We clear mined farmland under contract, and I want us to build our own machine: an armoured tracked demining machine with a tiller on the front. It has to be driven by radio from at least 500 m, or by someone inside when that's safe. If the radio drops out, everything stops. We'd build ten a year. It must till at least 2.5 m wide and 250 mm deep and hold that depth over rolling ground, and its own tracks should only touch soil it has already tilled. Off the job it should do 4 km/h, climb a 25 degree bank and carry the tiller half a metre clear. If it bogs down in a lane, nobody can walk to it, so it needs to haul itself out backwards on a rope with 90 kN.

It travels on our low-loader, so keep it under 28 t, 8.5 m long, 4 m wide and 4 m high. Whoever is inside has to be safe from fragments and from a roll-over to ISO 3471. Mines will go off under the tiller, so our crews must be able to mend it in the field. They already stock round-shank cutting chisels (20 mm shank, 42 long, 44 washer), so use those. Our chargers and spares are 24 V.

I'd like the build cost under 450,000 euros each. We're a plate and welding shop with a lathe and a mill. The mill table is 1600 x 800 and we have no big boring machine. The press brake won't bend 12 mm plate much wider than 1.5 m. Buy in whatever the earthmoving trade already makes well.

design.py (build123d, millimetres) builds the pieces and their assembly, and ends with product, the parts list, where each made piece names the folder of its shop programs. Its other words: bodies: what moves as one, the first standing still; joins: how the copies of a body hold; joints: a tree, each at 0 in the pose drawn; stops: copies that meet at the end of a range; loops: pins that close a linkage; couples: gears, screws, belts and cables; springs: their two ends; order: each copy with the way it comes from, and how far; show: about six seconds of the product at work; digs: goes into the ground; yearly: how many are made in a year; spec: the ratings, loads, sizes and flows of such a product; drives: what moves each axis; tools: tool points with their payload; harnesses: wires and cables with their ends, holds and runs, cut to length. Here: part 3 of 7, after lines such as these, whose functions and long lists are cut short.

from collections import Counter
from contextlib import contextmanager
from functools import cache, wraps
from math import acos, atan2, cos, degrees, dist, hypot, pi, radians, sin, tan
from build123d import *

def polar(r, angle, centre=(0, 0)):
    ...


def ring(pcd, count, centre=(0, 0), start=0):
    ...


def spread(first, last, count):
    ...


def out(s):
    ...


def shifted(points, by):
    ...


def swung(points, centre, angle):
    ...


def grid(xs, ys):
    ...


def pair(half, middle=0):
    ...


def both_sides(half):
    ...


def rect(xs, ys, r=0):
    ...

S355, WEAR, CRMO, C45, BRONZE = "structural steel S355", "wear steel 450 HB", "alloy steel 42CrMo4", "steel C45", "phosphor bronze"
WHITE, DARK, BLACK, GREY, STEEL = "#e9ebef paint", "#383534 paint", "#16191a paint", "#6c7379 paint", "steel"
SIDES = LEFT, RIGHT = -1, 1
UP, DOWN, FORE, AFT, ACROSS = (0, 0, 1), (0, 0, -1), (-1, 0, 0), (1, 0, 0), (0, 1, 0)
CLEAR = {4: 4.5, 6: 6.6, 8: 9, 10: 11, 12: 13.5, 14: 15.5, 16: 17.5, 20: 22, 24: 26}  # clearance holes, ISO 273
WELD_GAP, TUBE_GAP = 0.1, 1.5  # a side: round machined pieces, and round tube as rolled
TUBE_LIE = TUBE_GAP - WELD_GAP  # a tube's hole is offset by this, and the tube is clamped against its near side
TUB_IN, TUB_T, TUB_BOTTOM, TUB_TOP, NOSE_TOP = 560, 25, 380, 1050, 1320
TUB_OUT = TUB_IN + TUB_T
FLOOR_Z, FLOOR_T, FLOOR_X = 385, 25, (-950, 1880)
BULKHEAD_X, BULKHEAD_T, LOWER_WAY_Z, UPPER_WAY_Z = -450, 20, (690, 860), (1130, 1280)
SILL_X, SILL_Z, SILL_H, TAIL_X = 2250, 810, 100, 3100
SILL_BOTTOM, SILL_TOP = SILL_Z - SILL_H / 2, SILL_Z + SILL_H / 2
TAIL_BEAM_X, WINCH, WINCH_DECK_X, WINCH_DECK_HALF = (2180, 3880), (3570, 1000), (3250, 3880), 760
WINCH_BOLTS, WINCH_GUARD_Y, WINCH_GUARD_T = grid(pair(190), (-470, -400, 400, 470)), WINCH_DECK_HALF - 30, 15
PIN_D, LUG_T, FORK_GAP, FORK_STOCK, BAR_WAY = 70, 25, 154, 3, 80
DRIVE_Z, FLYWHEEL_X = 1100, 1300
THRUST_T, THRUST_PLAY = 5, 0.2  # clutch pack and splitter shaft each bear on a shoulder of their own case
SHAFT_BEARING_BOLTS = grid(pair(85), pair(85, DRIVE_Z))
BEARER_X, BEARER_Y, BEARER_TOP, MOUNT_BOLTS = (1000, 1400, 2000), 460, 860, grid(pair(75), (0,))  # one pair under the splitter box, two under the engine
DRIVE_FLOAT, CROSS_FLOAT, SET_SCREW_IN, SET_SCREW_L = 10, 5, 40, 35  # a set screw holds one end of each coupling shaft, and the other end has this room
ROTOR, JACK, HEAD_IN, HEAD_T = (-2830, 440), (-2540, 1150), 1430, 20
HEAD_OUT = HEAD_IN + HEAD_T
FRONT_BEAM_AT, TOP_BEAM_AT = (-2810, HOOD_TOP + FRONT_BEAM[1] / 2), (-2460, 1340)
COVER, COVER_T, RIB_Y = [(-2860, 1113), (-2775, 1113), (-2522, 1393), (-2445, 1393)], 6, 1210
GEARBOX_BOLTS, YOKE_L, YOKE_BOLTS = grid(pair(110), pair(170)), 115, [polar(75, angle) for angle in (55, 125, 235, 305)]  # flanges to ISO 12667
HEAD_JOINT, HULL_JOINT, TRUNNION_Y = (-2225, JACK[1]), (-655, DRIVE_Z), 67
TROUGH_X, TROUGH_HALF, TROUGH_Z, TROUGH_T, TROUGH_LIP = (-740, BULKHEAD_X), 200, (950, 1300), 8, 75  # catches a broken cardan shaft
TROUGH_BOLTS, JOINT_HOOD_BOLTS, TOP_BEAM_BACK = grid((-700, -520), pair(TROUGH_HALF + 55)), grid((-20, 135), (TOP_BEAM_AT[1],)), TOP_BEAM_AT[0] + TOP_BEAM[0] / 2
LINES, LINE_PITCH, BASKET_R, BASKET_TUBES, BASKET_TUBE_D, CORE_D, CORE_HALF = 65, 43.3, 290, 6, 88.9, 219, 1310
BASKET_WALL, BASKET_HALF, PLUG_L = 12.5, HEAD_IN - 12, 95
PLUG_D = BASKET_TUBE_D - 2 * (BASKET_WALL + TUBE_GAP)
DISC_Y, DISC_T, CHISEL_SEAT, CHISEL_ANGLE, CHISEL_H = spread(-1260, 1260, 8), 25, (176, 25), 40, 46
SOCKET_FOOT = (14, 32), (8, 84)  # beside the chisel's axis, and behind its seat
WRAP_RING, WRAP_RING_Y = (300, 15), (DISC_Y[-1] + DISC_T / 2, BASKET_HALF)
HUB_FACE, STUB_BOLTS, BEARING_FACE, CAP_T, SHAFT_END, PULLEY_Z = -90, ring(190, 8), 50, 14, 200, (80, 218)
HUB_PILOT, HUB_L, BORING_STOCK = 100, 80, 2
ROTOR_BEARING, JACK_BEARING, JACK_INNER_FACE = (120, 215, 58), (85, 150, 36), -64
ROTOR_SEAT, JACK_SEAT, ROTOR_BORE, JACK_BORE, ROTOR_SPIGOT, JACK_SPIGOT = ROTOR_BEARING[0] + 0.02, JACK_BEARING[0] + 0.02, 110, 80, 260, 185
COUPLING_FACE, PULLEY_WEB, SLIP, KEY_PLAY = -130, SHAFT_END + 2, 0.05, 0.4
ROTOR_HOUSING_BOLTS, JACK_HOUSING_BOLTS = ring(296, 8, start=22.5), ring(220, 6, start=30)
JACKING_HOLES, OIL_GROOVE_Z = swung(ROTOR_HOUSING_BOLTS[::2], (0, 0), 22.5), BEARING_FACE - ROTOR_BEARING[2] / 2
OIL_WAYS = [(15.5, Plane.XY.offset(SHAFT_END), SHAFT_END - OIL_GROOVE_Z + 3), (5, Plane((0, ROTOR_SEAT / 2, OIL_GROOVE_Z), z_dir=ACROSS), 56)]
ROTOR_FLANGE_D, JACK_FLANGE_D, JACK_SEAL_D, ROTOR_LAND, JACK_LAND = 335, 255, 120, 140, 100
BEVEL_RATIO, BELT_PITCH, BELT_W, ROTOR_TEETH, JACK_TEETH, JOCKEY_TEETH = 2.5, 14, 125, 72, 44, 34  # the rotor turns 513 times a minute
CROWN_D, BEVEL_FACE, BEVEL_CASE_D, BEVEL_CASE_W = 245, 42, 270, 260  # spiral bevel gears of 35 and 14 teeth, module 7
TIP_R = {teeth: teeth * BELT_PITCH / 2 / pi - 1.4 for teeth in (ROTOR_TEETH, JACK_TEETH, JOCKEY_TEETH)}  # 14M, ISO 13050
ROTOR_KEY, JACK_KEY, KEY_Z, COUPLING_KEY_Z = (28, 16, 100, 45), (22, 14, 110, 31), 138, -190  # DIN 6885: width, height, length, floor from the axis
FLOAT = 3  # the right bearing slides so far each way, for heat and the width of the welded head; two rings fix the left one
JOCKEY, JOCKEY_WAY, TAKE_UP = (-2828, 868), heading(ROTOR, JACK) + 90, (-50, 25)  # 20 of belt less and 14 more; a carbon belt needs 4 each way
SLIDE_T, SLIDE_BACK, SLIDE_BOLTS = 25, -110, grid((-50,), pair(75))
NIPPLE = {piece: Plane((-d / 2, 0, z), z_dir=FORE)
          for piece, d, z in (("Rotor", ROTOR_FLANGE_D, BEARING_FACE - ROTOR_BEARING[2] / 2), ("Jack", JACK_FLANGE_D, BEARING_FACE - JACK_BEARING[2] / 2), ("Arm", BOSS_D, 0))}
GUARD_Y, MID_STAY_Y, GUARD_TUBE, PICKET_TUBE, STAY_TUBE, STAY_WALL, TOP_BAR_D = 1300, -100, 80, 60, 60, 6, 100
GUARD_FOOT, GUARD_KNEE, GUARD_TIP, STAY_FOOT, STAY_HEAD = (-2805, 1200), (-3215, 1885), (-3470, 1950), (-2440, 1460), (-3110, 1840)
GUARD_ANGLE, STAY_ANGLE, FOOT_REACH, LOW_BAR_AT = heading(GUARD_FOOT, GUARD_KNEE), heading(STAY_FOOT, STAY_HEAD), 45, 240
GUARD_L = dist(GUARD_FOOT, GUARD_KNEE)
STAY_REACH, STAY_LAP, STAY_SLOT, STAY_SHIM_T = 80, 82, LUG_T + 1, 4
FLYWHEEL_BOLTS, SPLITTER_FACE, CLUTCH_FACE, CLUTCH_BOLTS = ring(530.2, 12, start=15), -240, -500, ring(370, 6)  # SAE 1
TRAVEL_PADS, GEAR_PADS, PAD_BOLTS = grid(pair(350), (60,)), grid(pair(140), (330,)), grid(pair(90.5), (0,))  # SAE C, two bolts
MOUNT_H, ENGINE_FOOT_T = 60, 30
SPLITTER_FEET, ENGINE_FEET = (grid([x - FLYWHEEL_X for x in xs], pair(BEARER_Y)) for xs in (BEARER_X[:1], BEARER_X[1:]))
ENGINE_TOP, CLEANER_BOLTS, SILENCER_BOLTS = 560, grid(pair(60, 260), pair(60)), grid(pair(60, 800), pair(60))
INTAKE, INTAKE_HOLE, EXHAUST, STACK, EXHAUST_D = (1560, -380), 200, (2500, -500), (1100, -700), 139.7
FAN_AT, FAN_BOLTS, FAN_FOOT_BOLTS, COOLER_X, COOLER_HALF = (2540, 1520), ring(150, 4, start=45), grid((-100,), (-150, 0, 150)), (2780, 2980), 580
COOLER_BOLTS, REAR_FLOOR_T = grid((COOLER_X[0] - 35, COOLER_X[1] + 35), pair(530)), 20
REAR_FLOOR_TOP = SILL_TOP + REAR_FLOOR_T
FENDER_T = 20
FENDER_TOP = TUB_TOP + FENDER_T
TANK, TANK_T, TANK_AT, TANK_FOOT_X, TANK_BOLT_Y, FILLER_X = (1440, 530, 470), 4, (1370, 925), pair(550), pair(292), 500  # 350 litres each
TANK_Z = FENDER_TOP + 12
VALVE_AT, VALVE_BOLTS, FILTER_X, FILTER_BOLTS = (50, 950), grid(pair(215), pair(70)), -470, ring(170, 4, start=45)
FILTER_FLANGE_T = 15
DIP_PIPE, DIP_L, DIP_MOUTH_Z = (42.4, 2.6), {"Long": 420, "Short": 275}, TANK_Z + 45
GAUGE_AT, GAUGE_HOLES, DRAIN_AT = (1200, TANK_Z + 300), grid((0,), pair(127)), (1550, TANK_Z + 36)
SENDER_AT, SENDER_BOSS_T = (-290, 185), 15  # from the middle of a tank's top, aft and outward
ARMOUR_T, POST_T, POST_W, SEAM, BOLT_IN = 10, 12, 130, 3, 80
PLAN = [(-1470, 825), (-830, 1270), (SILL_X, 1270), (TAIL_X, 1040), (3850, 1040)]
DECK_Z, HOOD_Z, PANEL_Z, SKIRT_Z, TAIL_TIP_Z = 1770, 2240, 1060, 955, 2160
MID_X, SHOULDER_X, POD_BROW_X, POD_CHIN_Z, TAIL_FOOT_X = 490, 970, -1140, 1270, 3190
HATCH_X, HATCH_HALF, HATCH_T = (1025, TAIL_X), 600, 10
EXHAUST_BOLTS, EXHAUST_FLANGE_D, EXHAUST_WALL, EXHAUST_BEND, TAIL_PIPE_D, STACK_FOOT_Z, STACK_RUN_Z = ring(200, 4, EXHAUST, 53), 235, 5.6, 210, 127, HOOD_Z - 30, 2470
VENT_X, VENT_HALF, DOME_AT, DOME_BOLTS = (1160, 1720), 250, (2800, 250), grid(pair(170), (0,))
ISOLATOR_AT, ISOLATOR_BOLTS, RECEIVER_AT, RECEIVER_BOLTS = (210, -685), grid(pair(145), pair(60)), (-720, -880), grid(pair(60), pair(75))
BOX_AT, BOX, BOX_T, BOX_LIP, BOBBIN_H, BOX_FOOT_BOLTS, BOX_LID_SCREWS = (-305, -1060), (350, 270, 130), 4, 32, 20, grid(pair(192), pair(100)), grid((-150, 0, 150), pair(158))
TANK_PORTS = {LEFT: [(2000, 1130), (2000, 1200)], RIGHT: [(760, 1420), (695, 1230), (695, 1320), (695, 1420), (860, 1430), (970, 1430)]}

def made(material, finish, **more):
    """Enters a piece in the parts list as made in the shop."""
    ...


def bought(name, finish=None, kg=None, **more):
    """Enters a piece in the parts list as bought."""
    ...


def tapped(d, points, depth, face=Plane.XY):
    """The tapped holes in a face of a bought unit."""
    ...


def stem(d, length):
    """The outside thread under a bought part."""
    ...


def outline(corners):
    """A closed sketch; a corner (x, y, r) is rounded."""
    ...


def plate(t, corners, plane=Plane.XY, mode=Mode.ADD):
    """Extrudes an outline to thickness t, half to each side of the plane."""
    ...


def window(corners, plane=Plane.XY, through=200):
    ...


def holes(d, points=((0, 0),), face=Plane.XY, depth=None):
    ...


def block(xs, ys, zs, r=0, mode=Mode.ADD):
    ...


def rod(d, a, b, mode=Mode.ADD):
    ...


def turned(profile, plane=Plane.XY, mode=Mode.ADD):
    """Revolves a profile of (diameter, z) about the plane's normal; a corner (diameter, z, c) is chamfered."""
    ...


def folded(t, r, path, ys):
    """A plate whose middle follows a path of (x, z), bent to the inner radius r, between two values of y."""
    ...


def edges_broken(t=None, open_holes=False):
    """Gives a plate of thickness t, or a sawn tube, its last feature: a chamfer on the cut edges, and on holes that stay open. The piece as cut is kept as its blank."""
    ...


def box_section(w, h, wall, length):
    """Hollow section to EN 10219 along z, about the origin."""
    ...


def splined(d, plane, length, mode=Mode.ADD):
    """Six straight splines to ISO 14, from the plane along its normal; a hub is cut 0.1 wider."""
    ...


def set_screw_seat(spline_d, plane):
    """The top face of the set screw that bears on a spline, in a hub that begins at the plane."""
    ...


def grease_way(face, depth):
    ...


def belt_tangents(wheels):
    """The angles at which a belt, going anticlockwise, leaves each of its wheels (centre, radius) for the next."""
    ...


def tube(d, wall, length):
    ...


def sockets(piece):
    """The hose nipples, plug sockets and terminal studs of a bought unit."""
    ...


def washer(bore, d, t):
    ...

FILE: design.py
@made(S355, "#51463f paint")
def make_wrap_ring():  # keeps wire off the shaft, and runs round the housing's skirt as a labyrinth that spent grease fills
    with BuildPart() as p:
        tube(*WRAP_RING, WRAP_RING_Y[1] - WRAP_RING_Y[0])
    return p.part


@made(S355, "#51463f paint")
@edges_broken(DISC_T)
def make_rotor_disc():
    with BuildPart() as p:
        Cylinder(BASKET_R, DISC_T)
        holes(CORE_D + 2 * TUBE_GAP, [(TUBE_LIE, 0)])
        holes(BASKET_TUBE_D + WELD_GAP, ring(2 * BASKET_R, BASKET_TUBES))
        holes(100, ring(430, BASKET_TUBES, start=180 / BASKET_TUBES))  # blast vents
    return p.part


@made(S355, "#51463f paint")
def make_basket_tube():
    with BuildPart() as p:
        tube(BASKET_TUBE_D, BASKET_WALL, 2 * BASKET_HALF)
    return p.part


@made(S355, "#51463f paint")
def make_basket_tube_cap():
    with BuildPart() as p:
        Cylinder(PLUG_D / 2, 10)
    return p.part


@made(S355, "#51463f paint")
def make_balance_plug():  # two of them outweigh the odd chisel in the middle, and are drilled to suit on the balancing machine
    with BuildPart() as p:
        turned([(0, -PLUG_L / 2), (PLUG_D, -PLUG_L / 2, 2), (PLUG_D, PLUG_L / 2, 2), (0, PLUG_L / 2)])
    return p.part


CHISEL_PLANE = Plane((*CHISEL_SEAT, 0), UP, (*polar(1, CHISEL_ANGLE), 0))


@made(WEAR, "#5d524a paint")
def make_chisel_holder():
    """Narrower than the chisel, so that it runs in the chisel's furrow. The socket's foot lies in its step."""
    (near, far), (nose, heel) = SOCKET_FOOT
    seat = swung([(-heel, near), (-heel, far), (-nose, far), (-nose, far + 12)], CHISEL_SEAT, CHISEL_ANGLE)
    with BuildPart() as p:
        plate(LUG_T, [(8, -70), (44, -70, 30), *seat, (8, 62)])
        holes(BASKET_TUBE_D + WELD_GAP)
    return p.part


@bought("forged weld-on chisel socket for a shank of 20, hardened boron steel", "#5d524a paint", 0.8, material=WEAR)
def make_chisel_socket():  # open at the back, where a drift drives the chisel out
    (near, far), (nose, heel) = SOCKET_FOOT
    with BuildPart() as p:
        turned([(20, 0, 1), (44, 0), (48, -12), (48, -40, 2), (20, -40)])
        block(pair(17), (-far, -near), (-heel, -nose))
    return p.part


@bought("round-shank chisel 20 x 42 with carbide tip, washer and spring sleeve", STEEL, 0.3)
def make_chisel():
    with BuildPart() as p:
        turned([(0, -42), (20.1, -42, 1), (20.1, 0), (44, 0), (44, 4), (34, 4), (34, 9), (30, 13), (26, 27), (17, 27), (9, 41), (0, CHISEL_H)])
    return p.part


# ---- Rotor bearings and belt drives ----
def key_slot(key, z):
    width, height, length, floor = key
    plate(height, rect(pair(length / 2, z), pair(width / 2), width / 2 - 0.01), Plane((floor + height / 2, 0, 0), UP, AFT), Mode.SUBTRACT)


def parallel_key(width, height, length, floor):
    with BuildPart() as p:
        with BuildSketch(Plane((floor, 0, 0), UP, AFT)):
            SlotOverall(length - 0.2, width)
        extrude(amount=height)
    return p.part


@bought("parallel key DIN 6885 A 28x16x100", STEEL)
def make_rotor_key():
    return parallel_key(*ROTOR_KEY)


@bought("parallel key DIN 6885 A 22x14x110", STEEL)
def make_jack_key():
    return parallel_key(*JACK_KEY)


@made(CRMO, STEEL)
def make_stub_shaft():
    seat, shoulder, (near, far) = ROTOR_SEAT, BEARING_FACE - ROTOR_BEARING[2], pair(3, OIL_GROOVE_Z)
    with BuildPart() as p:
        turned([(0, HUB_FACE - 15), (HUB_PILOT - SLIP, HUB_FACE - 15, 1), (HUB_PILOT - SLIP, HUB_FACE), (240, HUB_FACE, 1), (240, HUB_FACE + 30, 1), (ROTOR_LAND, HUB_FACE + 30, 3),
                (ROTOR_LAND, shoulder, 1), (seat, shoulder), (seat, near), (seat - 2, near), (seat - 2, far), (seat, far), (seat, BEARING_FACE - 2),
                (ROTOR_BORE - SLIP, BEARING_FACE + 12), (ROTOR_BORE - SLIP, SHAFT_END, 2), (0, SHAFT_END)])
        holes(CLEAR[20], STUB_BOLTS)
        holes(20, face=Plane.XY.offset(SHAFT_END), depth=45)
        for d, face, depth in OIL_WAYS:
            rod(d, tuple(face.origin), tuple(face.offset(-depth).origin), Mode.SUBTRACT)
        key_slot(ROTOR_KEY, KEY_Z)
    return p.part


@made(CRMO, STEEL)
def make_jack_shaft():
    """Long cones, not shoulders, lead down to its ends."""
    seat, shoulder, inner_end = JACK_SEAT, BEARING_FACE - JACK_BEARING[2], COUPLING_KEY_Z - 62
    with BuildPart() as p:
        turned([(0, inner_end), (JACK_BORE - SLIP, inner_end, 2), (JACK_BORE - SLIP, COUPLING_FACE), (seat, COUPLING_FACE + 10), (seat, JACK_INNER_FACE), (98, JACK_INNER_FACE), (98, shoulder),
                (seat, shoulder), (seat, BEARING_FACE - 2), (JACK_BORE - SLIP, BEARING_FACE + 12), (JACK_BORE - SLIP, SHAFT_END, 2), (0, SHAFT_END)])
        holes(20, face=Plane.XY.offset(SHAFT_END), depth=45)
        for z in (KEY_Z, COUPLING_KEY_Z):
            key_slot(JACK_KEY, z)
    return p.part


@made(S355, GREY)
def make_rotor_housing():
    """Its skirt reaches over the stub shaft's flange, and into the rotor's wrap ring."""
    floor, skirt = BEARING_FACE - ROTOR_BEARING[2] - FLOAT, HUB_FACE - 5
    with BuildPart() as p:
        turned([(243, skirt, 1), (ROTOR_SPIGOT - 2 * SLIP, skirt, 2), (ROTOR_SPIGOT - 2 * SLIP, 0), (ROTOR_FLANGE_D, 0, 1), (ROTOR_FLANGE_D, BEARING_FACE, 1),
                (ROTOR_BEARING[1], BEARING_FACE, 1), (ROTOR_BEARING[1], floor), (170, floor, 1), (170, -30, 1), (243, -30)])
        holes(CLEAR[16], ROTOR_HOUSING_BOLTS)
        holes(16, JACKING_HOLES)  # the cap keeps them clean
        grease_way(NIPPLE["Rotor"], 60)
    return p.part


@made(S355, GREY)
def make_jack_housing():
    floor = JACK_INNER_FACE - JACK_BEARING[2] - 0.3
    with BuildPart() as p:
        turned([(JACK_SEAL_D, -116, 1), (JACK_SPIGOT - 2 * SLIP, -116, 2), (JACK_SPIGOT - 2 * SLIP, 0), (JACK_FLANGE_D, 0, 1), (JACK_FLANGE_D, BEARING_FACE, 1),
                (JACK_BEARING[1], BEARING_FACE, 1), (JACK_BEARING[1], floor), (JACK_SEAL_D, floor)])
        holes(CLEAR[12], JACK_HOUSING_BOLTS)
        grease_way(NIPPLE["Jack"], 53)
    return p.part


@made(S355, STEEL)
def make_jack_spacer():
    return plain_ring(JACK_BEARING[1] - 14, JACK_BEARING[1] - 0.3, BEARING_FACE - JACK_BEARING[2] - JACK_INNER_FACE - 0.2)


def bearing_cap(d, bore, bolt, bolts, inside):
    with BuildPart() as p:
        turned([*inside, (d, 0, 1), (d, CAP_T, 1), (bore, CAP_T, 1)])
        holes(CLEAR[bolt], bolts)
    return p.part


@made(S355, GREY)
def make_rotor_cap():
    return bearing_cap(ROTOR_FLANGE_D, 170, 16, ROTOR_HOUSING_BOLTS, [(170, FLOAT, 0.5), (ROTOR_BEARING[1] + 1, FLOAT), (ROTOR_BEARING[1] + 1, 0, 0.5)])


@made(S355, GREY)
def make_jack_cap():
    return bearing_cap(JACK_FLANGE_D, JACK_SEAL_D, 12, JACK_HOUSING_BOLTS, [(JACK_SEAL_D, 0, 0.5)])


def plain_ring(bore, d, width):
    """Hangs below z = 0."""
    with BuildPart() as p:
        turned([(bore, -width, 1), (d, -width, 1), (d, 0, 1), (bore, 0, 1)])
    return p.part


def spherical_ring(seat, play):
    """From a ring's seat to the outer raceway; the rollers go with the inner ring."""
    width, race = ROTOR_BEARING[2], 192 + play
    with BuildPart() as p:
        turned([(seat, 0, 1), (seat, -width, 1), (race - 9, -width), (race, -width * 2 / 3), (race, -width / 3), (race - 9, 0)])
    return p.part


@bought("spherical roller bearing 22224, 120x215x58", STEEL, 5)
def make_rotor_inner_ring():
    return spherical_ring(ROTOR_BEARING[0], 0)


@bought("spherical roller bearing 22224, 120x215x58", STEEL, 3.8)
def make_rotor_outer_ring():
    return spherical_ring(ROTOR_BEARING[1], 0.1)


@bought("spherical roller bearing 22217, 85x150x36", STEEL, 1.1)
def make_jack_inner_ring():
    return plain_ring(JACK_BEARING[0], 114, JACK_BEARING[2])


@bought("spherical roller bearing 22217, 85x150x36", STEEL, 1.6)
def make_jack_outer_ring():
    return plain_ring(114.1, *JACK_BEARING[1:])


@bought("bearing locating ring 199 x 215 x 3", STEEL, 0.12)
def make_locating_ring():
    return washer(199, ROTOR_BEARING[1] - 0.1, FLOAT - 0.05)


@bought("shaft seal DIN 3760 140x170x8", "black rubber", 0.2, material="rubber NBR")
def make_rotor_seal():
    return plain_ring(ROTOR_LAND, 170, 8)


@bought("shaft seal DIN 3760 100x120x12", "black rubber", 0.05, material="rubber NBR")
def make_jack_outer_seal():
    return plain_ring(JACK_LAND, JACK_SEAL_D, 12)


@bought("shaft seal DIN 3760 85x120x12", "black rubber", 0.06, material="rubber NBR")
def make_jack_inner_seal():
    return plain_ring(JACK_BEARING[0], JACK_SEAL_D, 12)


def seal_sleeve(seat, bore, d):
    """Stands between a bearing and its pulley, over the shaft's cone; the outer seal runs on it."""
    with BuildPart() as p:
        turned([(seat, BEARING_FACE), (d, BEARING_FACE, 1), (d, PULLEY_Z[0], 2), (bore, PULLEY_Z[0], 1), (bore, BEARING_FACE + 14)])
    return p.part


@made(C45, STEEL)
def make_rotor_sleeve():
    return seal_sleeve(ROTOR_BEARING[0], ROTOR_BORE, ROTOR_LAND)


@made(C45, STEEL)
def make_jack_sleeve():
    return seal_sleeve(JACK_BEARING[0], JACK_BORE, JACK_LAND)


def toothed_rim(teeth, flanged, near, far):
    r = TIP_R[teeth]
    with BuildSketch(Plane.XY.offset(near)) as section:
        Circle(r)
        with PolarLocations(r - 2, teeth, 180 / teeth):
            Circle(4.2, mode=Mode.SUBTRACT)
    extrude(section.sketch, far - near)
    for z in (near, far - 3) * flanged:
        rod(2 * r + 18, (0, 0, z), (0, 0, z + 3))


def pulley(teeth, flanged, bore, bush, key):
    """With its slit taper bush, which three screws draw tight onto the shaft."""
    width, height, _, floor = key
    face = Plane.XY.offset(PULLEY_WEB)
    with BuildPart() as p:
        toothed_rim(teeth, flanged, *PULLEY_Z)
        holes(bush + 25, face=Plane.XY.offset(PULLEY_Z[1]), depth=PULLEY_Z[1] - PULLEY_WEB)
        holes(bore - SLIP)
        window(rect((0, floor + height + KEY_PLAY), pair(width / 2)), through=2 * PULLEY_Z[1])
        window(rect((-bush / 2 - 0.5, 0), pair(1.5)), through=2 * PULLEY_Z[1])
        turned([(bush, 0), (bush + 2, 0), (bush + 2, -3), (bush, -3)], face, Mode.SUBTRACT)
        holes(14, ring(bush, 3), face, 10)
    return p.part


@bought("timing pulley 72-14M-125 with taper clamp bush 4545, bore 110", "blackened steel", 55)
def make_rotor_pulley():
    return pulley(ROTOR_TEETH, False, ROTOR_BORE, 162, ROTOR_KEY)


@bought("flanged timing pulley 44-14M-125 with taper clamp bush 3535, bore 80", "blackened steel", 22)
def make_jack_pulley():
    return pulley(JACK_TEETH, True, JACK_BORE, 127, JACK_KEY)


@made(S355, GREY)
def make_shaft_end_plate():
    with BuildPart() as p:
        Cylinder(70, 15)
        holes(CLEAR[20])
    return p.part


@bought("toothed belt 14M x 2380 x 125, polyurethane with carbon cord, 190 kW on 44 teeth at 840 rpm", "black rubber", 2.3, material="TPU")
def make_belt():
    wheels = [(ROTOR, TIP_R[ROTOR_TEETH]), (JACK, TIP_R[JACK_TEETH]), (JOCKEY, TIP_R[JOCKEY_TEETH])]
    leaves = belt_tangents(wheels + wheels[:1])
    with BuildPart() as p:
        for k, (centre, r) in enumerate(wheels):
            on, off, (next_centre, next_r) = leaves[k - 1], leaves[k], wheels[(k + 1) % len(wheels)]
            section = Plane.XZ * outline(rect((r, r + 4), pair(BELT_W / 2)))
            revolve(Pos(*centre) * Rot(0, 0, on) * section, Axis((*centre, 0), UP), (off - on) % 360)
            extrude(Pos(*centre) * Rot(0, 0, off) * section, dist(polar(r, off, centre), polar(next_r, off, next_centre)), dir=(*polar(1, off + 90), 0))
    return p.part


JOCKEY_UNIT = "flanged belt idler 34-14M-125 with sealed bearings on an M20 stub axle"


@bought(JOCKEY_UNIT, STEEL, 3.5, threads=stem(20, SLIDE_T - 1))
def make_jockey_axle():
    near, far = PULLEY_Z[0] - SLIDE_T - 0.2, PULLEY_Z[1] - SLIDE_T
    with BuildPart() as p:
        turned([(0, 1 - SLIDE_T), (20, 1 - SLIDE_T), (20, 0), (70, 0), (70, near), (45, near), (45, far - 9.8), (60, far - 9.8), (60, far, 1), (0, far)])
        window(ring(19.6, 6), Plane.XY.offset(far), 24)  # for a key of 17
    return p.part


@bought(JOCKEY_UNIT, "blackened steel", 15)
def make_jockey_pulley():
    near, far = (z - SLIDE_T for z in PULLEY_Z)
    with BuildPart() as p:
        toothed_rim(JOCKEY_TEETH, True, near, far)
        holes(45.1)
        holes(62, face=Plane.XY.offset(far), depth=10)
    return p.part

@made(S355, GREY)
def make_jockey_slide():
    with BuildPart() as p:
        plate(SLIDE_T, rect((SLIDE_BACK, 50), pair(110), 20))
        holes(20)
        with BuildSketch(), Locations(*shifted(SLIDE_BOLTS, (-sum(TAKE_UP) / 2, 0))):
            SlotCenterToCenter(TAKE_UP[1] - TAKE_UP[0], 18)
        extrude(amount=SLIDE_T, both=True, mode=Mode.SUBTRACT)
    return p.part


@made(S355, WHITE)
def make_jockey_lug():
    with BuildPart() as p:
        plate(HEAD_T, rect((-SLIDE_T / 2, 30), pair(30)))
        holes(12)
    return p.part


BEVEL_BOX = "spiral bevel gearbox 2.5:1, 270 kW at 2100 rpm, with freewheel, two outputs, oil pump and speed pickup"
INPUT_FACE = Plane.YZ.offset(HEAD_JOINT[0] - YOKE_L - JACK[0])
PINION_D = CROWN_D / BEVEL_RATIO
BEVEL_TOE = 1 - 2 * BEVEL_FACE / hypot(CROWN_D, PINION_D)  # the teeth's inner end, as a share of their outer one


@bought(BEVEL_BOX, GREY, 120)
def make_bevel_case():
    """Its belly hangs below its feet, in the notch of the pad."""
    r = BEVEL_CASE_D / 2
    with BuildPart() as p:
        rod(BEVEL_CASE_D, (0, -BEVEL_CASE_W / 2, 0), (0, BEVEL_CASE_W / 2, 0))
        plate(BEVEL_CASE_W, [(-r + 5, -120), (r + 5, -120), (r + 5, 100, 30), (0, 100), (-r + 5, 0)], Plane.XZ)
        block((-r, r + 5), pair(195), (-120, -102), 15)
        rod(150, (0, -200, 0), (0, 200, 0))
        rod(150, (0, 0, 0), (172, 0, 0))
        sockets("Bevel case")
        rod(70.1, (0, -200, 0), (0, 200, 0), Mode.SUBTRACT)
        rod(70.1, (0, 0, 0), (172, 0, 0), Mode.SUBTRACT)
        rod(CROWN_D + 7, (0, -80, 0), (0, 80, 0), Mode.SUBTRACT)
        rod(PINION_D + 7, (0, 0, 0), (CROWN_D / 2 + 7, 0, 0), Mode.SUBTRACT)
        holes(CLEAR[16], GEARBOX_BOLTS)
    return p.part


@bought(BEVEL_BOX, STEEL, 8, threads=tapped(14, YOKE_BOLTS, 24, INPUT_FACE))
def make_bevel_input():
    toe, heel = (share * CROWN_D / 2 - INPUT_FACE.origin.X for share in (BEVEL_TOE, 1))
    with BuildPart() as p:
        turned([(0, toe), (BEVEL_TOE * PINION_D, toe), (PINION_D, heel), (70, heel), (70, -24), (180, -24), (180, 0), (0, 0)], INPUT_FACE)
        holes(14, YOKE_BOLTS, INPUT_FACE)
    return p.part


@bought(BEVEL_BOX, STEEL, 29)
def make_bevel_output():
    toe, heel = (share * PINION_D / 2 + 0.2 for share in (BEVEL_TOE, 1))
    with BuildPart() as p:
        rod(70, (0, -210, 0), (0, 210, 0))
        turned([(0, toe), (BEVEL_TOE * CROWN_D, toe), (CROWN_D, heel), (CROWN_D, 75), (0, 75)], Plane.XZ)
        splined(65, Plane.XZ.offset(-290), 580)
    return p.part


CROSS_HUB = Plane.XY.offset(210 - HEAD_OUT)
CROSS_SCREW = set_screw_seat(65, CROSS_HUB)


@bought("cross shaft with two gear couplings, 5 kNm", BLACK, 42, threads=tapped(10, [(0, 0)], SET_SCREW_L, CROSS_SCREW))
def make_cross_shaft():
    inner, outer, depth = CROSS_HUB.origin.Z, COUPLING_FACE - CROSS_FLOAT, 125
    with BuildPart() as p:
        turned([(0, inner), (135, inner, 4), (135, inner + 120), (80, inner + 150), (80, outer - 170), (145, outer - 140), (145, outer, 4), (JACK_BORE, outer, 1),
                (JACK_BORE, outer - depth), (0, outer - depth)])
        splined(65, CROSS_HUB, 84, Mode.SUBTRACT)
        holes(10, face=CROSS_SCREW, depth=SET_SCREW_L)
        block((0, JACK_KEY[1] + JACK_KEY[3] + KEY_PLAY), pair(JACK_KEY[0] / 2), (outer - depth, outer), mode=Mode.SUBTRACT)
    return p.part


CARDAN = "telescopic cardan shaft, cross-serrated flanges 180, 6 kNm, 45 degree joints, with sliding guard tubes"


def cardan_fork(plane):
    """Two ears about the plane's normal, whose bridge lies along its x."""
    for s in SIDES:
        plate(24, [(-30, -30, 29), (100, -30), (100, 30), (-30, 30, 29)], plane.offset(s * TRUNNION_Y))
    plate(158, rect((88, 104), pair(30)), plane)
    holes(40.1, face=plane)


@bought(CARDAN, BLACK, 7)
def make_cardan_flange():
    with BuildPart() as p:
        cardan_fork(Plane.XZ)
        rod(180, (YOKE_L - 16, 0, 0), (YOKE_L, 0, 0))
        holes(CLEAR[14], YOKE_BOLTS, Plane.YZ.offset(YOKE_L), 16)
    return p.part


@bought(CARDAN, STEEL, 3)
def make_cardan_cross():
    with BuildPart() as p:
        Box(52, 52, 52)
        for plane in (Plane.XZ, Plane.XY):
            turned([(0, -79), (40, -79), (40, -54.9), (46, -54.9), (46, 54.9), (40, 54.9), (40, 79), (0, 79)], plane)
    return p.part


@bought(CARDAN, BLACK, 26)
def make_cardan_tube():
    with BuildPart() as p:
        cardan_fork(Plane((0, 0, 0), FORE, UP))
        rod(100, (-100, 0, 0), (-1180, 0, 0))
        splined(70, Plane.YZ.offset(-1180), 700, Mode.SUBTRACT)
    return p.part


@bought(CARDAN, STEEL, 22)
def make_cardan_slider():
    with BuildPart() as p:
        cardan_fork(Plane.XY)
        rod(90, (100, 0, 0), (150, 0, 0))
        splined(70, Plane.YZ.offset(150), 780)
    return p.part


GUARD_BELL = [(202, 108), (202, 5), (210, 5), (210, 110)]


@bought(CARDAN, "black plastic", 3)
def make_cardan_inner_guard():
    with BuildPart() as p:
        turned([*GUARD_BELL, (132, 200), (132, 1180), (100.2, 1180), (100.2, 1160), (124, 1160), (124, 240), (100.2, 240), (100.2, 220), (124, 220), (124, 198)], Plane.ZY)
    return p.part


@bought(CARDAN, "black plastic", 3)
def make_cardan_outer_guard():  # keeps soil off the splines
    with BuildPart() as p:
        turned([*GUARD_BELL, (142, 200), (142, 900), (134, 900), (134, 198), (170, 150), (90.2, 150), (90.2, 130), (185, 130)], Plane.YZ)
    return p.part


@made(S355, DARK)
@edges_broken(TROUGH_T)
def make_shaft_trough():
    """Lies along its own y."""
    bottom, top = TROUGH_Z[0], TROUGH_Z[1] - TROUGH_T / 2
    with BuildPart() as p:
        folded(TROUGH_T, 16, both_sides([(TROUGH_HALF, bottom), (TROUGH_HALF, top), (TROUGH_HALF + TROUGH_LIP, top)]), TROUGH_X)
        holes(10, [(y, x) for x, y in TROUGH_BOLTS], Plane.XY.offset(TROUGH_Z[1]))
    return p.part


@made(S355, DARK)
@edges_broken(TROUGH_T)
def make_trough_lid():
    with BuildPart() as p:
        plate(TROUGH_T, rect((TROUGH_X[0], TROUGH_X[1] - 10), pair(TROUGH_HALF + TROUGH_LIP), 10))
        holes(CLEAR[10], TROUGH_BOLTS)
    return p.part


@made(S355, WHITE)
@edges_broken(COVER_T)
def make_joint_hood():  # over the cardan shaft's front flange; it lies along its own y
    with BuildPart() as p:
        folded(COVER_T, 12, both_sides([(TROUGH_HALF, HEAD_JOINT[1] + 150), (TROUGH_HALF, HEAD_JOINT[1] - 100)]), (TOP_BEAM_BACK + COVER_T, HEAD_JOINT[0] + 50))
    return p.part


@made(S355, WHITE)
def make_joint_hood_tab():
    with BuildPart() as p:
        plate(COVER_T, rect((-45, 170), (HEAD_JOINT[1] + 135, TOP_BEAM_AT[1] + 25), 8))
        holes(CLEAR[10], JOINT_HOOD_BOLTS)
    return p.part


# ---- Push guard ----
def guard_tube(size, length):
    with BuildPart() as p:
        box_section(size, size, 5, length)
    return p.part


def coped_tube(size, wall, span):
    """Its upper end is milled to the top bar."""
    length = span[1] - span[0]
    with BuildPart() as p:
        box_section(size, size, wall, length)
        holes(TOP_BAR_D, [(0, length / 2 + COPE_SHORT)], Plane.YZ)
    return p.part


COPE_SHORT = 41  # from a coped tube's tips to the top bar's axis
UPRIGHT_SPAN, PICKET_SPAN = (FOOT_REACH, GUARD_L + 30), (LOW_BAR_AT + 35, GUARD_L - COPE_SHORT)
STAY_SPAN, MID_STAY_SPAN = (STAY_REACH, dist(STAY_FOOT, STAY_HEAD) - 15), (STAY_REACH, dist(STAY_FOOT, GUARD_KNEE) - COPE_SHORT)


@made(S355, BLACK)
@edges_broken()
def make_guard_upright():
    return guard_tube(GUARD_TUBE, UPRIGHT_SPAN[1] - UPRIGHT_SPAN[0])


@made(S355, BLACK)
def make_guard_picket():
    return coped_tube(PICKET_TUBE, 5, PICKET_SPAN)


@made(S355, BLACK)
def make_guard_low_bar():
    return guard_tube(70, 2 * GUARD_Y - GUARD_TUBE)


@made(S355, BLACK)
def make_guard_top_bar():
    with BuildPart() as p:
        tube(TOP_BAR_D, 6, 2 * (RIB_Y + LUG_T))
    return p.part


def stay_slots(ends):
    with BuildSketch() as slots, Locations(*grid((0,), ends)):
        SlotCenterToCenter(2 * STAY_LAP, STAY_SLOT, rotation=90)
    extrude(Plane.XZ * slots.sketch, STAY_TUBE, both=True, mode=Mode.SUBTRACT)


@made(S355, BLACK)
def make_guard_stay():
    length = STAY_SPAN[1] - STAY_SPAN[0]
    with BuildPart() as p:
        box_section(STAY_TUBE, STAY_TUBE, STAY_WALL, length)
        stay_slots(pair(length / 2))
    return p.part


@made(S355, BLACK)
def make_guard_mid_stay():
    with BuildPart() as p:
        add(coped_tube(STAY_TUBE, STAY_WALL, MID_STAY_SPAN))
        stay_slots([(MID_STAY_SPAN[0] - MID_STAY_SPAN[1]) / 2])
    return p.part


@made(S355, BLACK)
@edges_broken(LUG_T)
def make_guard_horn():
    x, z = GUARD_TIP[0] - GUARD_KNEE[0], GUARD_TIP[1] - GUARD_KNEE[1]
    with BuildPart() as p:
        plate(LUG_T, [(x - 10, z - 35, 25), (-70, -45, 60), (0, -120, 15), (171, -124, 5), (206, -60, 5), (20, 85, 50), (x - 10, z + 35, 25)])
    return p.part


@made(S355, BLACK)
def make_guard_foot():
    with BuildPart() as p:
        plate(LUG_T, [(-36, -36, 35), (160, -36, 5), (160, 36, 5), (-36, 36, 35)])
        holes(CLEAR[24])
    return p.part


# ---- Power pack ----
ENGINE = "V6 diesel engine (motor) 11.9 l, 270 kW at 2100 rpm, with water-cooled charge air, 24 V starter, alternator and control unit"
SPLITTER, CLUTCH = "pump splitter gearbox SAE 1, four SAE C pads geared up 1.3 times, through drive, two feet", "hydraulic multi-plate clutch 2500 Nm, spring released, with torque limiter at 1500 Nm"
SHAFT_BEARING, FAN_DRIVE = "flanged bearing unit with spindle and companion flange 180", "hydraulic gear motor 35 cc with relief and anti-cavitation valves, and fan 900 with finger guard"
TOP_FACE = Plane.XY.offset(ENGINE_TOP)


@bought(ENGINE, "#4d5a66 paint", 740, threads=tapped(10, FLYWHEEL_BOLTS, -25, Plane.YZ) + tapped(12, CLEANER_BOLTS + SILENCER_BOLTS, 25, TOP_FACE))
def make_engine():
    foot = BEARER_TOP + MOUNT_H - DRIVE_Z
    with BuildPart() as p:
        block((150, 950), pair(230), (-165, 200), 30)  # crankcase
        block((180, 580), pair(190), (-420, -165), 50)  # sump
        rod(560, (0, 0, 0), (150, 0, 0))
        for s in SIDES:
            bank = Plane((0, 0, 0), AFT, (0, s, 1))
            plate(330, rect((190, 910), pair(105), 20), bank.offset(275))
            for x in spread(320, 780, 3):
                plate(80, rect(pair(100, x), pair(90), 30), bank.offset(480))  # rocker covers
            rod(80, (230, s * 375, 190), (870, s * 375, 190))  # exhaust manifold
            for x in BEARER_X[1:]:
                block(pair(45, x - FLYWHEEL_X), (s * 200, s * (BEARER_Y + 40)), (foot, foot + ENGINE_FOOT_T), 15)
        block((170, 900), pair(95), (190, ENGINE_TOP), 30)  # charge air housing
        rod(200, (530, -150, 560), (530, 150, 560))  # turbocharger
        rod(120, (150, -275, -40), (420, -275, -40))  # starter
        rod(160, (780, 290, 20), (945, 290, 20))  # alternator
        block((350, 620), (-310, -225), (30, 120), 10)  # control unit
        block((325, 415), (-370, -320), (-60, -20), 8)
        sockets("Engine")
        for x in (350, 470):
            rod(100, (x, 270, -90), (x, 270, 110))  # filters
        turned([(0, 0), (511.2, 0), (511.2, 120), (100.1, 120), (100.1, 950), (0, 950)], Plane.YZ, Mode.SUBTRACT)
        holes(10, FLYWHEEL_BOLTS, Plane.YZ, 25)
        holes(12, CLEANER_BOLTS + SILENCER_BOLTS, TOP_FACE, 25)
        holes(CLEAR[20], ENGINE_FEET, Plane.XY.offset(foot), ENGINE_FOOT_T)
    return p.part


@bought(ENGINE, STEEL, 160)
def make_crankshaft():
    with BuildPart() as p:
        turned([(0, 30), (470, 30), (470, 100), (100, 100), (100, 955), (280, 955), (280, 1000, 4), (0, 1000)], Plane.YZ)
        splined(70, Plane.YZ.offset(30), 60, Mode.SUBTRACT)
    return p.part


@bought("bonded rubber engine mount M20, 10 kN", BLACK, 3, threads=tapped(20, [(0, 0)], 35, Plane.XY.offset(MOUNT_H)))
def make_engine_mount():
    with BuildPart() as p:
        block(pair(100), pair(55), (0, 10), 25)
        turned([(0, 10), (105, 10), (85, MOUNT_H), (0, MOUNT_H)])
        holes(CLEAR[16], MOUNT_BOLTS)
        holes(20, face=Plane.XY.offset(MOUNT_H), depth=35)
    return p.part


PAD_FACE = Plane.YZ.offset(SPLITTER_FACE)
PUMP_BOLTS = [(y + u, z + v) for y, z in TRAVEL_PADS + GEAR_PADS for u, v in PAD_BOLTS]


@bought(SPLITTER, GREY, 335, threads=tapped(16, PUMP_BOLTS, -30, PAD_FACE) + tapped(12, CLUTCH_BOLTS, -25, PAD_FACE))
def make_splitter_case():
    foot = BEARER_TOP + MOUNT_H - DRIVE_Z
    with BuildPart() as p:
        plate(160, [(-200, -215, 80), (200, -215, 80), (485, -50, 80), (485, 170, 80), (250, 450, 80), (-250, 450, 80), (-485, 170, 80), (-485, -50, 80)], PAD_FACE.offset(80))
        turned([(0, -80), (400, -80), (400, -20), (560, -20), (560, 0), (511.1, 0), (511.1, 6, 1), (0, 6)], Plane.YZ)
        for s, (x, y) in zip(SIDES, SPLITTER_FEET):
            block((x - 45, SPLITTER_FACE + 80), pair(40, y), (foot, foot + ENGINE_FOOT_T), 15)
            plate(60, [(y - s * 40, foot + 5), (y + s * 20, foot + 5), (y + s * 20, 20), (y - s * 160, -120)], PAD_FACE.offset(35))
        holes(CLEAR[20], SPLITTER_FEET)
        holes(72, face=Plane.YZ)
        rod(80.1, (SPLITTER_FACE + THRUST_T, 0, 0), (30, 0, 0), Mode.SUBTRACT)
        holes(CLEAR[10], FLYWHEEL_BOLTS, Plane.YZ, 20)
        holes(127, TRAVEL_PADS + GEAR_PADS, PAD_FACE, 14)
        holes(16, PUMP_BOLTS, PAD_FACE, 30)
        holes(12, CLUTCH_BOLTS, PAD_FACE, 25)
    return p.part


@bought(SPLITTER, STEEL, 14)
def make_splitter_shaft():
    with BuildPart() as p:
        rod(80, (SPLITTER_FACE + THRUST_T + THRUST_PLAY, 0, 0), (30, 0, 0))
        splined(70, PAD_FACE.offset(-58), 146 - SPLITTER_FACE)
    return p.part


@bought(CLUTCH, GREY, 75)
def make_clutch_case():
    with BuildPart() as p:
        turned([(260.2, -THRUST_T), (230, -THRUST_T), (230, 0), (400, 0), (400, -20), (320, -20), (320, -200), (160, CLUTCH_FACE - SPLITTER_FACE), (80.1, CLUTCH_FACE - SPLITTER_FACE), (80.1, -180.2), (260.2, -180.2)], PAD_FACE)
        holes(CLEAR[12], CLUTCH_BOLTS, PAD_FACE, 20)
        sockets("Clutch case")
    return p.part


@bought(CLUTCH, STEEL, 55)
def make_clutch_pack():
    with BuildPart() as p:
        rod(260, (SPLITTER_FACE - THRUST_T - THRUST_PLAY, 0, 0), (SPLITTER_FACE - 180, 0, 0))
        rod(80, (SPLITTER_FACE - 180, 0, 0), (CLUTCH_FACE - 10, 0, 0))
        splined(70, Plane.YZ.offset(CLUTCH_FACE - 90), 80)
        splined(70, PAD_FACE.offset(-60), 60, Mode.SUBTRACT)
    return p.part


def pump_flange():
    plate(20, [(-145, 0, 22), (0, -95, 75), (145, 0, 22), (0, 95, 75)], Plane.YZ.offset(-10))
    turned([(0, 0), (126.95, 0), (126.95, 12, 1), (0, 12)], Plane.YZ)
    holes(CLEAR[16], PAD_BOLTS, Plane.YZ)
    rod(130, (-20, 0, 0), (-90, 0, 0))


@bought("closed-loop piston pump 100 cc, 420 bar, with charge pump, flushing valve and 24 V proportional control", BLACK, 68)
def make_travel_pump():
    with BuildPart() as p:
        pump_flange()
        plate(210, rect(pair(100), pair(95), 35), Plane.YZ.offset(-190))
        rod(110, (-295, 0, -30), (-370, 0, -30))  # charge pump
        block((-200, -110), pair(70), (95, 145), 10)
        sockets("Travel pump")
    return p.part


@bought("hydraulic gear pump 25 cc, 250 bar", BLACK, 22)
def make_service_pump():
    with BuildPart() as p:
        pump_flange()
        plate(150, rect(pair(65), pair(80), 40), Plane.YZ.offset(-160))
        sockets("Service pump")
    return p.part


DRIVE_HUB = Plane.YZ.offset(BULKHEAD_X + 50)
DRIVE_SCREW = set_screw_seat(70, DRIVE_HUB)


@bought("drive shaft with two splined gear couplings, 6 kNm", BLACK, 38, threads=tapped(10, [(0, 0)], SET_SCREW_L, DRIVE_SCREW))
def make_drive_shaft():
    front, rear = DRIVE_HUB.origin.X, FLYWHEEL_X + CLUTCH_FACE - 10 - DRIVE_FLOAT
    with BuildPart() as p:
        turned([(0, front), (140, front, 4), (140, front + 110), (100, front + 140), (100, rear - 140), (140, rear - 110), (140, rear, 4), (0, rear)], Plane.YZ)
        for x in (front, rear - 84):
            splined(70, Plane.YZ.offset(x), 84, Mode.SUBTRACT)
        holes(10, face=DRIVE_SCREW, depth=SET_SCREW_L)
    return p.part


BULKHEAD_FACE, OUTPUT_FACE = Plane((BULKHEAD_X, 0, DRIVE_Z), ACROSS, AFT), Plane((HULL_JOINT[0] + YOKE_L, 0, DRIVE_Z), ACROSS, AFT)


@bought(SHAFT_BEARING, GREY, 14)
def make_bulkhead_bearing():
    with BuildPart() as p:
        plate(25, rect(pair(110), pair(110), 25), BULKHEAD_FACE.offset(-12.5))
        turned([(0, -60), (150, -60, 4), (150, 0), (109.6, 0), (109.6, 30, 1), (0, 30)], BULKHEAD_FACE)
        holes(80.1, face=BULKHEAD_FACE)
        holes(CLEAR[16], SHAFT_BEARING_BOLTS, Plane.YZ.offset(BULKHEAD_X))
    return p.part


@bought(SHAFT_BEARING, STEEL, 11, threads=tapped(14, YOKE_BOLTS, -24, OUTPUT_FACE))
def make_bulkhead_spindle():
    with BuildPart() as p:
        turned([(0, 0), (180, 0), (180, 24), (80, 24), (80, 140), (0, 140)], OUTPUT_FACE)
        splined(70, OUTPUT_FACE.offset(140), 80)
        holes(14, YOKE_BOLTS, OUTPUT_FACE, 24)
    return p.part


def duct(d, points, r, mode=Mode.ADD):
    with BuildLine() as path:
        FilletPolyline(*points, radius=r)
    with BuildSketch(Plane(points[0], z_dir=Vector(points[1]) - Vector(points[0]))) as section:
        Circle(d / 2)
    sweep(section.sketch, path.wire(), mode=mode)


@bought("dry air cleaner 330 with bracket and duct", BLACK, 22)
def make_air_cleaner():
    x, y, z = INTAKE[0] - FLYWHEEL_X, INTAKE[1], 900
    with BuildPart() as p:
        block(pair(80, x), pair(80), (ENGINE_TOP, ENGINE_TOP + 10), 10)
        plate(12, [(30, ENGINE_TOP + 5), (30, 680), (y, z + 50), (y, z - 100), (-30, 640), (-30, ENGINE_TOP + 5)], Plane.YZ.offset(x))
        turned([(0, -430), (330, -430, 20), (330, 110, 20), (0, 110)], Plane((x, y, z), ACROSS, AFT))
        duct(120, [(x + 100, y, z), (530, y, z), (530, y, 560), (530, -151, 560)], 100)
        rod(130, (x, y, z), (x, y, 2520 - DRIVE_Z))
        holes(CLEAR[12], CLEANER_BOLTS, TOP_FACE, 10)
    return p.part


@bought("rubber bellows grommet 130 x 200", "black rubber", 0.3, material="rubber EPDM")
def make_intake_boot():  # lets the duct shake with the engine
    with BuildPart() as p:
        turned([(INTAKE_HOLE - 10, -HATCH_T), (INTAKE_HOLE, -HATCH_T, 1), (INTAKE_HOLE, 0), (220, 0), (220, 4), (196, 4), (184, 36), (164, 20), (138, 44), (138, 60), (130, 60),
                (130, 42), (164, 14), (180, 28), (INTAKE_HOLE - 10, 2)])
    return p.part


@bought("cyclone pre-cleaner 130 with band clamp", "#8b9096 paint", 4)
def make_precleaner():
    with BuildPart() as p:
        turned([(129.9, -60), (145, -60), (145, 0), (270, 20), (270, 240, 20), (60, 265), (0, 265), (0, 0), (129.9, 0)])
        block(pair(80), pair(2), (-60, -10), mode=Mode.SUBTRACT)  # the band draws the slit neck onto the duct
        turned([(144, -52), (149, -52), (149, -28), (144, -28)])
        for s in SIDES:
            block((70, 96), pair(6, s * 14), (-52, -28))
        rod(8, (86, -35, -40), (86, 25, -40))
    return p.part


@bought("exhaust silencer 300 with bracket, pipes of 127, bellows and graphite-packed slip joint", STEEL, 48)
def make_silencer():
    x, z, outlet, mouth = 800, 900, EXHAUST[0] - FLYWHEEL_X, STACK_FOOT_Z + 40 - DRIVE_Z
    with BuildPart() as p:
        block(pair(80, x), pair(80), (ENGINE_TOP, ENGINE_TOP + 10), 10)
        block(pair(30, x), pair(30), (ENGINE_TOP + 5, z))
        turned([(0, -450), (300, -450, 20), (300, 570, 20), (0, 570)], Plane((x, 0, z), AFT, out(LEFT)))
        duct(TAIL_PIPE_D, [(x, 330, z), (530, 330, z), (530, 330, 560), (530, 151, 560)], 130)
        duct(TAIL_PIPE_D, [(x, EXHAUST[1], z), (outlet, EXHAUST[1], z), (outlet, EXHAUST[1], mouth)], 130)
        rod(EXHAUST_D - 2 * EXHAUST_WALL - 0.5, (outlet, EXHAUST[1], mouth - 30), (outlet, EXHAUST[1], mouth - 5))  # the packing seals in the stack
        for u in spread(x + 160, x + 258, 8):  # the bellows lets the engine shake
            rod(TAIL_PIPE_D + 23, (u, EXHAUST[1], z), (u + 8, EXHAUST[1], z))
        holes(CLEAR[12], SILENCER_BOLTS, TOP_FACE, 10)
    return p.part


@bought("cooler pack for water and oil, with fan shroud", "#2b2d30 paint", 230)
def make_cooler_pack():
    front, top, axis = COOLER_X[0], HOOD_Z - 10, Plane((0, 0, FAN_AT[1]), ACROSS, AFT)
    with BuildPart() as p:
        block(COOLER_X, pair(COOLER_HALF), (REAR_FLOOR_TOP, top), 10)
        for s in SIDES:
            block((front - 60, COOLER_X[1] + 60), (s * 490, s * COOLER_HALF), (REAR_FLOOR_TOP, REAR_FLOOR_TOP + 12), 10)
        for y in spread(-510, 510, 18):
            block(COOLER_X, pair(12, y), (REAR_FLOOR_TOP + 140, top - 140), mode=Mode.SUBTRACT)
        turned([(930, FAN_AT[0] + 70), (940, FAN_AT[0] + 70), (940, front - 80), (1130, front), (1115, front), (930, front - 77)], axis)
        turned([(0, 0), (60, 0), (60, 35), (80, 35), (80, 55, 4), (0, 55)], Plane((front + 40, DOME_AT[1], top)))  # filler cap
        holes(CLEAR[12], COOLER_BOLTS, Plane.XY.offset(REAR_FLOOR_TOP), 12)
        sockets("Cooler pack")
    return p.part


@bought(FAN_DRIVE, BLACK, 12, threads=tapped(12, FAN_BOLTS, -20, Plane.YZ))
def make_fan_motor():
    with BuildPart() as p:
        turned([(0, -130), (105, -130, 8), (105, 0), (180, 0), (180, 20), (80, 20), (80, 50), (30.1, 50), (30.1, -60), (0, -60)], Plane.YZ)
        holes(12, FAN_BOLTS, Plane.YZ)
        sockets("Fan motor")
    return p.part


@bought(FAN_DRIVE, "black plastic", 14)
def make_fan():
    blades = 8
    with BuildPart() as p:
        turned([(0, -59.8), (30, -59.8), (30, 60), (240, 60, 10), (240, 150, 10), (0, 150)], Plane.YZ)
        for k in range(blades):
            plate(8, [(-35, 100), (35, 100), (75, 440, 20), (-75, 440, 20)], Plane(Pos(105, 0, 0) * Rot(k * 360 / blades, 0, 0) * Rot(0, 58, 0)))
    return p.part


@bought(FAN_DRIVE, "zinc steel", 6)
def make_fan_guard():
    face, rim = Plane.YZ.offset(46), 470
    with BuildPart() as p:
        with BuildSketch(face):
            for r in range(rim, 50, -14):
                Circle(r)
                Circle(r - 4, mode=Mode.SUBTRACT)
            for angle in (0, 60, 120):
                Rectangle(2 * rim - 4, 8, rotation=angle)
            Circle(52)
            Circle(40, mode=Mode.SUBTRACT)
        extrude(amount=4)
        turned([(2 * rim - 4, 4), (2 * rim, 4), (2 * rim, 20), (2 * rim - 4, 20)], face)
    return p.part


@made(S355, DARK)
def make_fan_stand():
    height = FAN_AT[1] - REAR_FLOOR_TOP
    with BuildPart() as p:
        folded(10, 25, [(-130, 5), (-5, 5), (-5, height + 110)], pair(190))
        for s in SIDES:
            window([(s * 190, 150), (s * 100, height + 110), (s * 190, height + 110)], Plane.YZ)
        holes(106, [(0, height)], Plane.YZ)
        holes(CLEAR[12], [(u, height + v) for u, v in FAN_BOLTS], Plane.YZ)
        holes(CLEAR[12], FAN_FOOT_BOLTS)
    return p.part


def tank_trough(s):
    """Lies along its own y, with the ports toward the machine's middle."""
    length, width, height = TANK
    half = (width - TANK_T) / 2
    with BuildPart() as p:
        folded(TANK_T, 8, [(-half, height), (-half, TANK_T / 2), (half, TANK_T / 2), (half, height)], pair(length / 2))
        holes(26 if s == LEFT else 36, shifted(TANK_PORTS[s], (-TANK_AT[0], -TANK_Z)), Plane.YZ.offset(s * half + TANK_T), 2 * TANK_T)
        holes(19, shifted([DRAIN_AT, *shifted(GAUGE_HOLES, GAUGE_AT)], (-TANK_AT[0], -TANK_Z)), Plane.YZ.offset(-s * half), TANK_T)
    return p.part


@made(S355, GREY)
def make_fuel_tank_trough():
    return tank_trough(LEFT)


@made(S355, GREY)
def make_oil_tank_trough():
    return tank_trough(RIGHT)


def tank_section():
    half = TANK[1] / 2 - TANK_T
    plate(TANK_T, [(-half, TANK_T, 8), (half, TANK_T, 8), (half, TANK[2]), (-half, TANK[2])])


@made(S355, GREY)
def make_tank_end():
    with BuildPart() as p:
        tank_section()
    return p.part


@made(S355, GREY)
def make_tank_baffle():
    with BuildPart() as p:
        tank_section()
        holes(100, grid(pair(140), (65, 400)))
    return p.part


def tank_top(s):
    plate(TANK_T, rect(pair(TANK[0] / 2), pair(TANK[1] / 2 + 6), 5))
    holes(80, [(FILLER_X, 0)])
    holes(32, [(SENDER_AT[0], s * SENDER_AT[1])])


@made(S355, GREY)
def make_fuel_tank_top():
    with BuildPart() as p:
        tank_top(LEFT)
    return p.part


@made(S355, GREY)
def make_oil_tank_top():
    with BuildPart() as p:
        tank_top(RIGHT)
        holes(120, [(FILTER_X, 0)])
    return p.part


@made(S355, GREY)
def make_filter_flange():
    with BuildPart() as p:
        Cylinder(110, FILTER_FLANGE_T)
        holes(112)
        holes(10, FILTER_BOLTS)
    return p.part


@made(S355, GREY)
def make_sender_boss():
    with BuildPart() as p:
        Cylinder(35, SENDER_BOSS_T)
        holes(25)
    return p.part


def tank_sender(piece):
    with BuildPart() as p:
        turned([(0, -TANK[2]), (18, -TANK[2], 2), (18, -14), (25, -14), (25, 0), (40, 0), (40, 60, 3), (0, 60)])
        plate(14, ring(41 / cos(pi / 6), 6), Plane.XY.offset(7))
        sockets(piece)
    return p.part


@bought("capacitive fuel level sender 470, 5 V, M25 stem with seal, M12 socket", "aluminium", 0.4, threads=stem(25, 14))
def make_fuel_sender():
    return tank_sender("Fuel sender")


@bought("capacitive oil level and temperature sender 470, 5 V, M25 stem with seal, M12 socket", "aluminium", 0.4, threads=stem(25, 14))
def make_oil_sender():
    return tank_sender("Oil sender")


@made(S355, GREY)
def make_tank_foot():
    with BuildPart() as p:
        plate(12, rect(pair(50), pair(TANK_BOLT_Y[1] + 22), 10))
        holes(CLEAR[12], grid((0,), TANK_BOLT_Y))
    return p.part


@bought("weld-on filler neck 80 with vented cap", "zinc steel", 1.2, material=S355)
def make_tank_filler():
    with BuildPart() as p:
        turned([(80, 0), (88, 0), (88, 70), (110, 70), (110, 100, 5), (0, 100), (0, 90), (80, 90)])
    return p.part


def tank_port(piece, bore):
    with BuildPart() as p:
        sockets(piece)
        holes(0.4 * bore, ring(0.6 * bore, 4))
    return p.part


@bought("weld-on fuel hose nipple with strainer", STEEL, 0.15, material=S355)
def make_fuel_port():
    return tank_port("Fuel port", 25)


@bought("weld-on oil hose nipple G 1 1/4 with strainer", STEEL, 0.25, material=S355)
def make_oil_port():
    return tank_port("Oil port", 40)


def dip_pipe(length):  # each pump draws from the tank's floor
    d, wall = DIP_PIPE
    with BuildPart() as p:
        rod(d, (0, 0, -d), (0, 0, length))
        holes(d - 2 * wall)
        split(bisect_by=Plane((0, 0, 0), z_dir=(-1, 0, 1)))
    return p.part


@made(S355, GREY)
def make_long_dip_pipe():
    return dip_pipe(DIP_L["Long"])


@made(S355, GREY)
def make_short_dip_pipe():
    return dip_pipe(DIP_L["Short"])


@bought("weld-on sight level gauge, centres 254", "aluminium", 0.8, material=S355)
def make_level_gauge():
    with BuildPart() as p:
        block(pair(20), pair(150), (0, 24), 10)
        block(pair(8), pair(110), (20, 24), 6, Mode.SUBTRACT)
        holes(12, GAUGE_HOLES, depth=16)
    return p.part


@bought("weld-on drain boss G 1/2 with plug", STEEL, 0.15, material=S355)
def make_tank_drain():
    with BuildPart() as p:
        turned([(19, 0), (34, 0), (34, 18, 1), (0, 18), (0, 6), (19, 6)])
        plate(8, ring(28, 6), Plane.XY.offset(22))
    return p.part


@bought("proportional valve bank 24 V, 250 bar: lift spool with load-holding valve and accumulator float, pitch and winch spools, relief, 30 bar outlets for brakes and clutch", "#2f3a45 paint", 56)
def make_valve_bank():
    """At work the lift floats on the accumulator, which bears most of the head: the skids follow the ground and hold the depth."""
    with BuildPart() as p:
        block(pair(235), pair(90), (0, 12), 10)
        block(pair(190), pair(90), (12, 180))
        for x in spread(-100, 150, 6):
            rod(44, (x, 90, 130), (x, 190, 130))
            rod(44, (x, 90, 60), (x, 190, 60))
        turned([(0, 0), (50, 0), (50, 20), (170, 20, 40), (170, 270, 40), (0, 270)], Plane((-60, 0, 180)))
        sockets("Valve bank")
        holes(CLEAR[12], VALVE_BOLTS)
    return p.part


@bought("tank-top return filter, 10 micron, with two inlets and flange O-ring", "#2f3a45 paint", 6)
def make_oil_filter():
    with BuildPart() as p:
        turned([(0, -330), (110, -330, 10), (110, 0), (200, 0), (200, 12), (130, 12), (130, 110, 8), (0, 110)])
        sockets("Oil filter")
        holes(CLEAR[10], FILTER_BOLTS)
    return p.part


WINCH_UNIT = "hydraulic winch 160 kN with motor, planetary gear, spring brake, drum 210 and 105 m of compacted rope 19, breaking at 320 kN"


@bought(WINCH_UNIT, DARK, 190)
def make_winch_frame():
    foot = SILL_BOTTOM + FLOOR_T - WINCH[1]
    with BuildPart() as p:
        for s in SIDES:
            plate(30, [(-230, foot), (230, foot), (160, 150, 100), (-160, 150, 100)], Plane.XZ.offset(-s * 350))
            block(pair(230), (s * 335, s * 500), (foot, foot + 25))
            rod(40, (s * 185, -340, -160), (s * 185, 340, -160))
        rod(100, (0, -340, 0), (0, 340, 0))
        turned([(0, 360), (280, 360), (280, 560, 15), (160, 560), (160, 690, 10), (0, 690)], Plane.XZ)
        turned([(0, -360), (200, -360), (200, -440), (150, -440), (150, -620, 10), (0, -620)], Plane.XZ)
        holes(CLEAR[20], WINCH_BOLTS)
        sockets("Winch frame")
    return p.part


@bought(WINCH_UNIT, "#55585c paint", 270)
def make_winch_drum():  # full, with four layers of rope on its barrel
    rope = [c for y in spread(-302.25, 302.25, 32) for c in ((344, y - 9.75), (362, y - 4), (362, y + 4))]
    with BuildPart() as p:
        turned([(100.1, -334.8), (410, -334.8), (410, -312), *rope, (344, 312), (410, 312), (410, 334.8), (100.1, 334.8)], Plane.XZ)
    return p.part


# ---- Body ----
def plan_y(x):
    a, b = next((a, b) for a, b in zip(PLAN, PLAN[1:]) if x <= b[0])
    return a[1] + (b[1] - a[1]) * (x - a[0]) / (b[0] - a[0])


def front_fender():
    plate(FENDER_T, [(PLAN[0][0], TUB_OUT), (BULKHEAD_X + 30, TUB_OUT), (BULKHEAD_X + 30, TUB_IN + 10), (MID_X, TUB_IN + 10), (MID_X, PLAN[1][1]), PLAN[1], PLAN[0]])


@made(S355, DARK)
@edges_broken(FENDER_T)
def make_left_fender():
    with BuildPart() as p:
        front_fender()
        holes(8, [(x, -y) for x, y in shifted(ISOLATOR_BOLTS, ISOLATOR_AT) + shifted(RECEIVER_BOLTS, RECEIVER_AT) + shifted(BOX_FOOT_BOLTS, BOX_AT)])
    return p.part


@made(S355, DARK)
@edges_broken(FENDER_T)
def make_right_fender():
    with BuildPart() as p:
        front_fender()
        holes(12, shifted(VALVE_BOLTS, VALVE_AT))
    return p.part


@made(S355, DARK)
def make_rear_fender():
    with BuildPart() as p:
        plate(FENDER_T, rect((MID_X, SILL_X), (TUB_IN + 10, PLAN[1][1])))
        holes(12, shifted(grid(TANK_FOOT_X, TANK_BOLT_Y), TANK_AT))
    return p.part


@made(S355, DARK)
@edges_broken(REAR_FLOOR_T, open_holes=True)
def make_rear_floor():
    half = [(SILL_X - SILL_H, PLAN[2][1]), PLAN[2], PLAN[3], (TAIL_FOOT_X + 10, PLAN[3][1])]
    with BuildPart() as p:
        plate(REAR_FLOOR_T, half + [(x, -y) for x, y in half[::-1]])
        holes(12, COOLER_BOLTS + shifted(FAN_FOOT_BOLTS, (FAN_AT[0], 0)))
    return p.part


@made(S355, WHITE)
def make_mid_bulkhead():
    with BuildPart() as p:
        plate(ARMOUR_T, rect(pair(PLAN[1][1] - POST_T), (FENDER_TOP, DECK_Z - ARMOUR_T)))
        window(rect(pair(640), (900, 1640), 80))
        for s in SIDES:
            window(rect(pair(160, s * 960), (1560, 1700), 50))
    return p.part


@made(S355, WHITE)
def make_rear_bulkhead():
    with BuildPart() as p:
        plate(ARMOUR_T, rect((HATCH_HALF + 50, PLAN[2][1] - 16), (REAR_FLOOR_TOP, HOOD_Z - ARMOUR_T)))
        window(rect((750, 1150), (1600, 2100), 60))
    return p.part
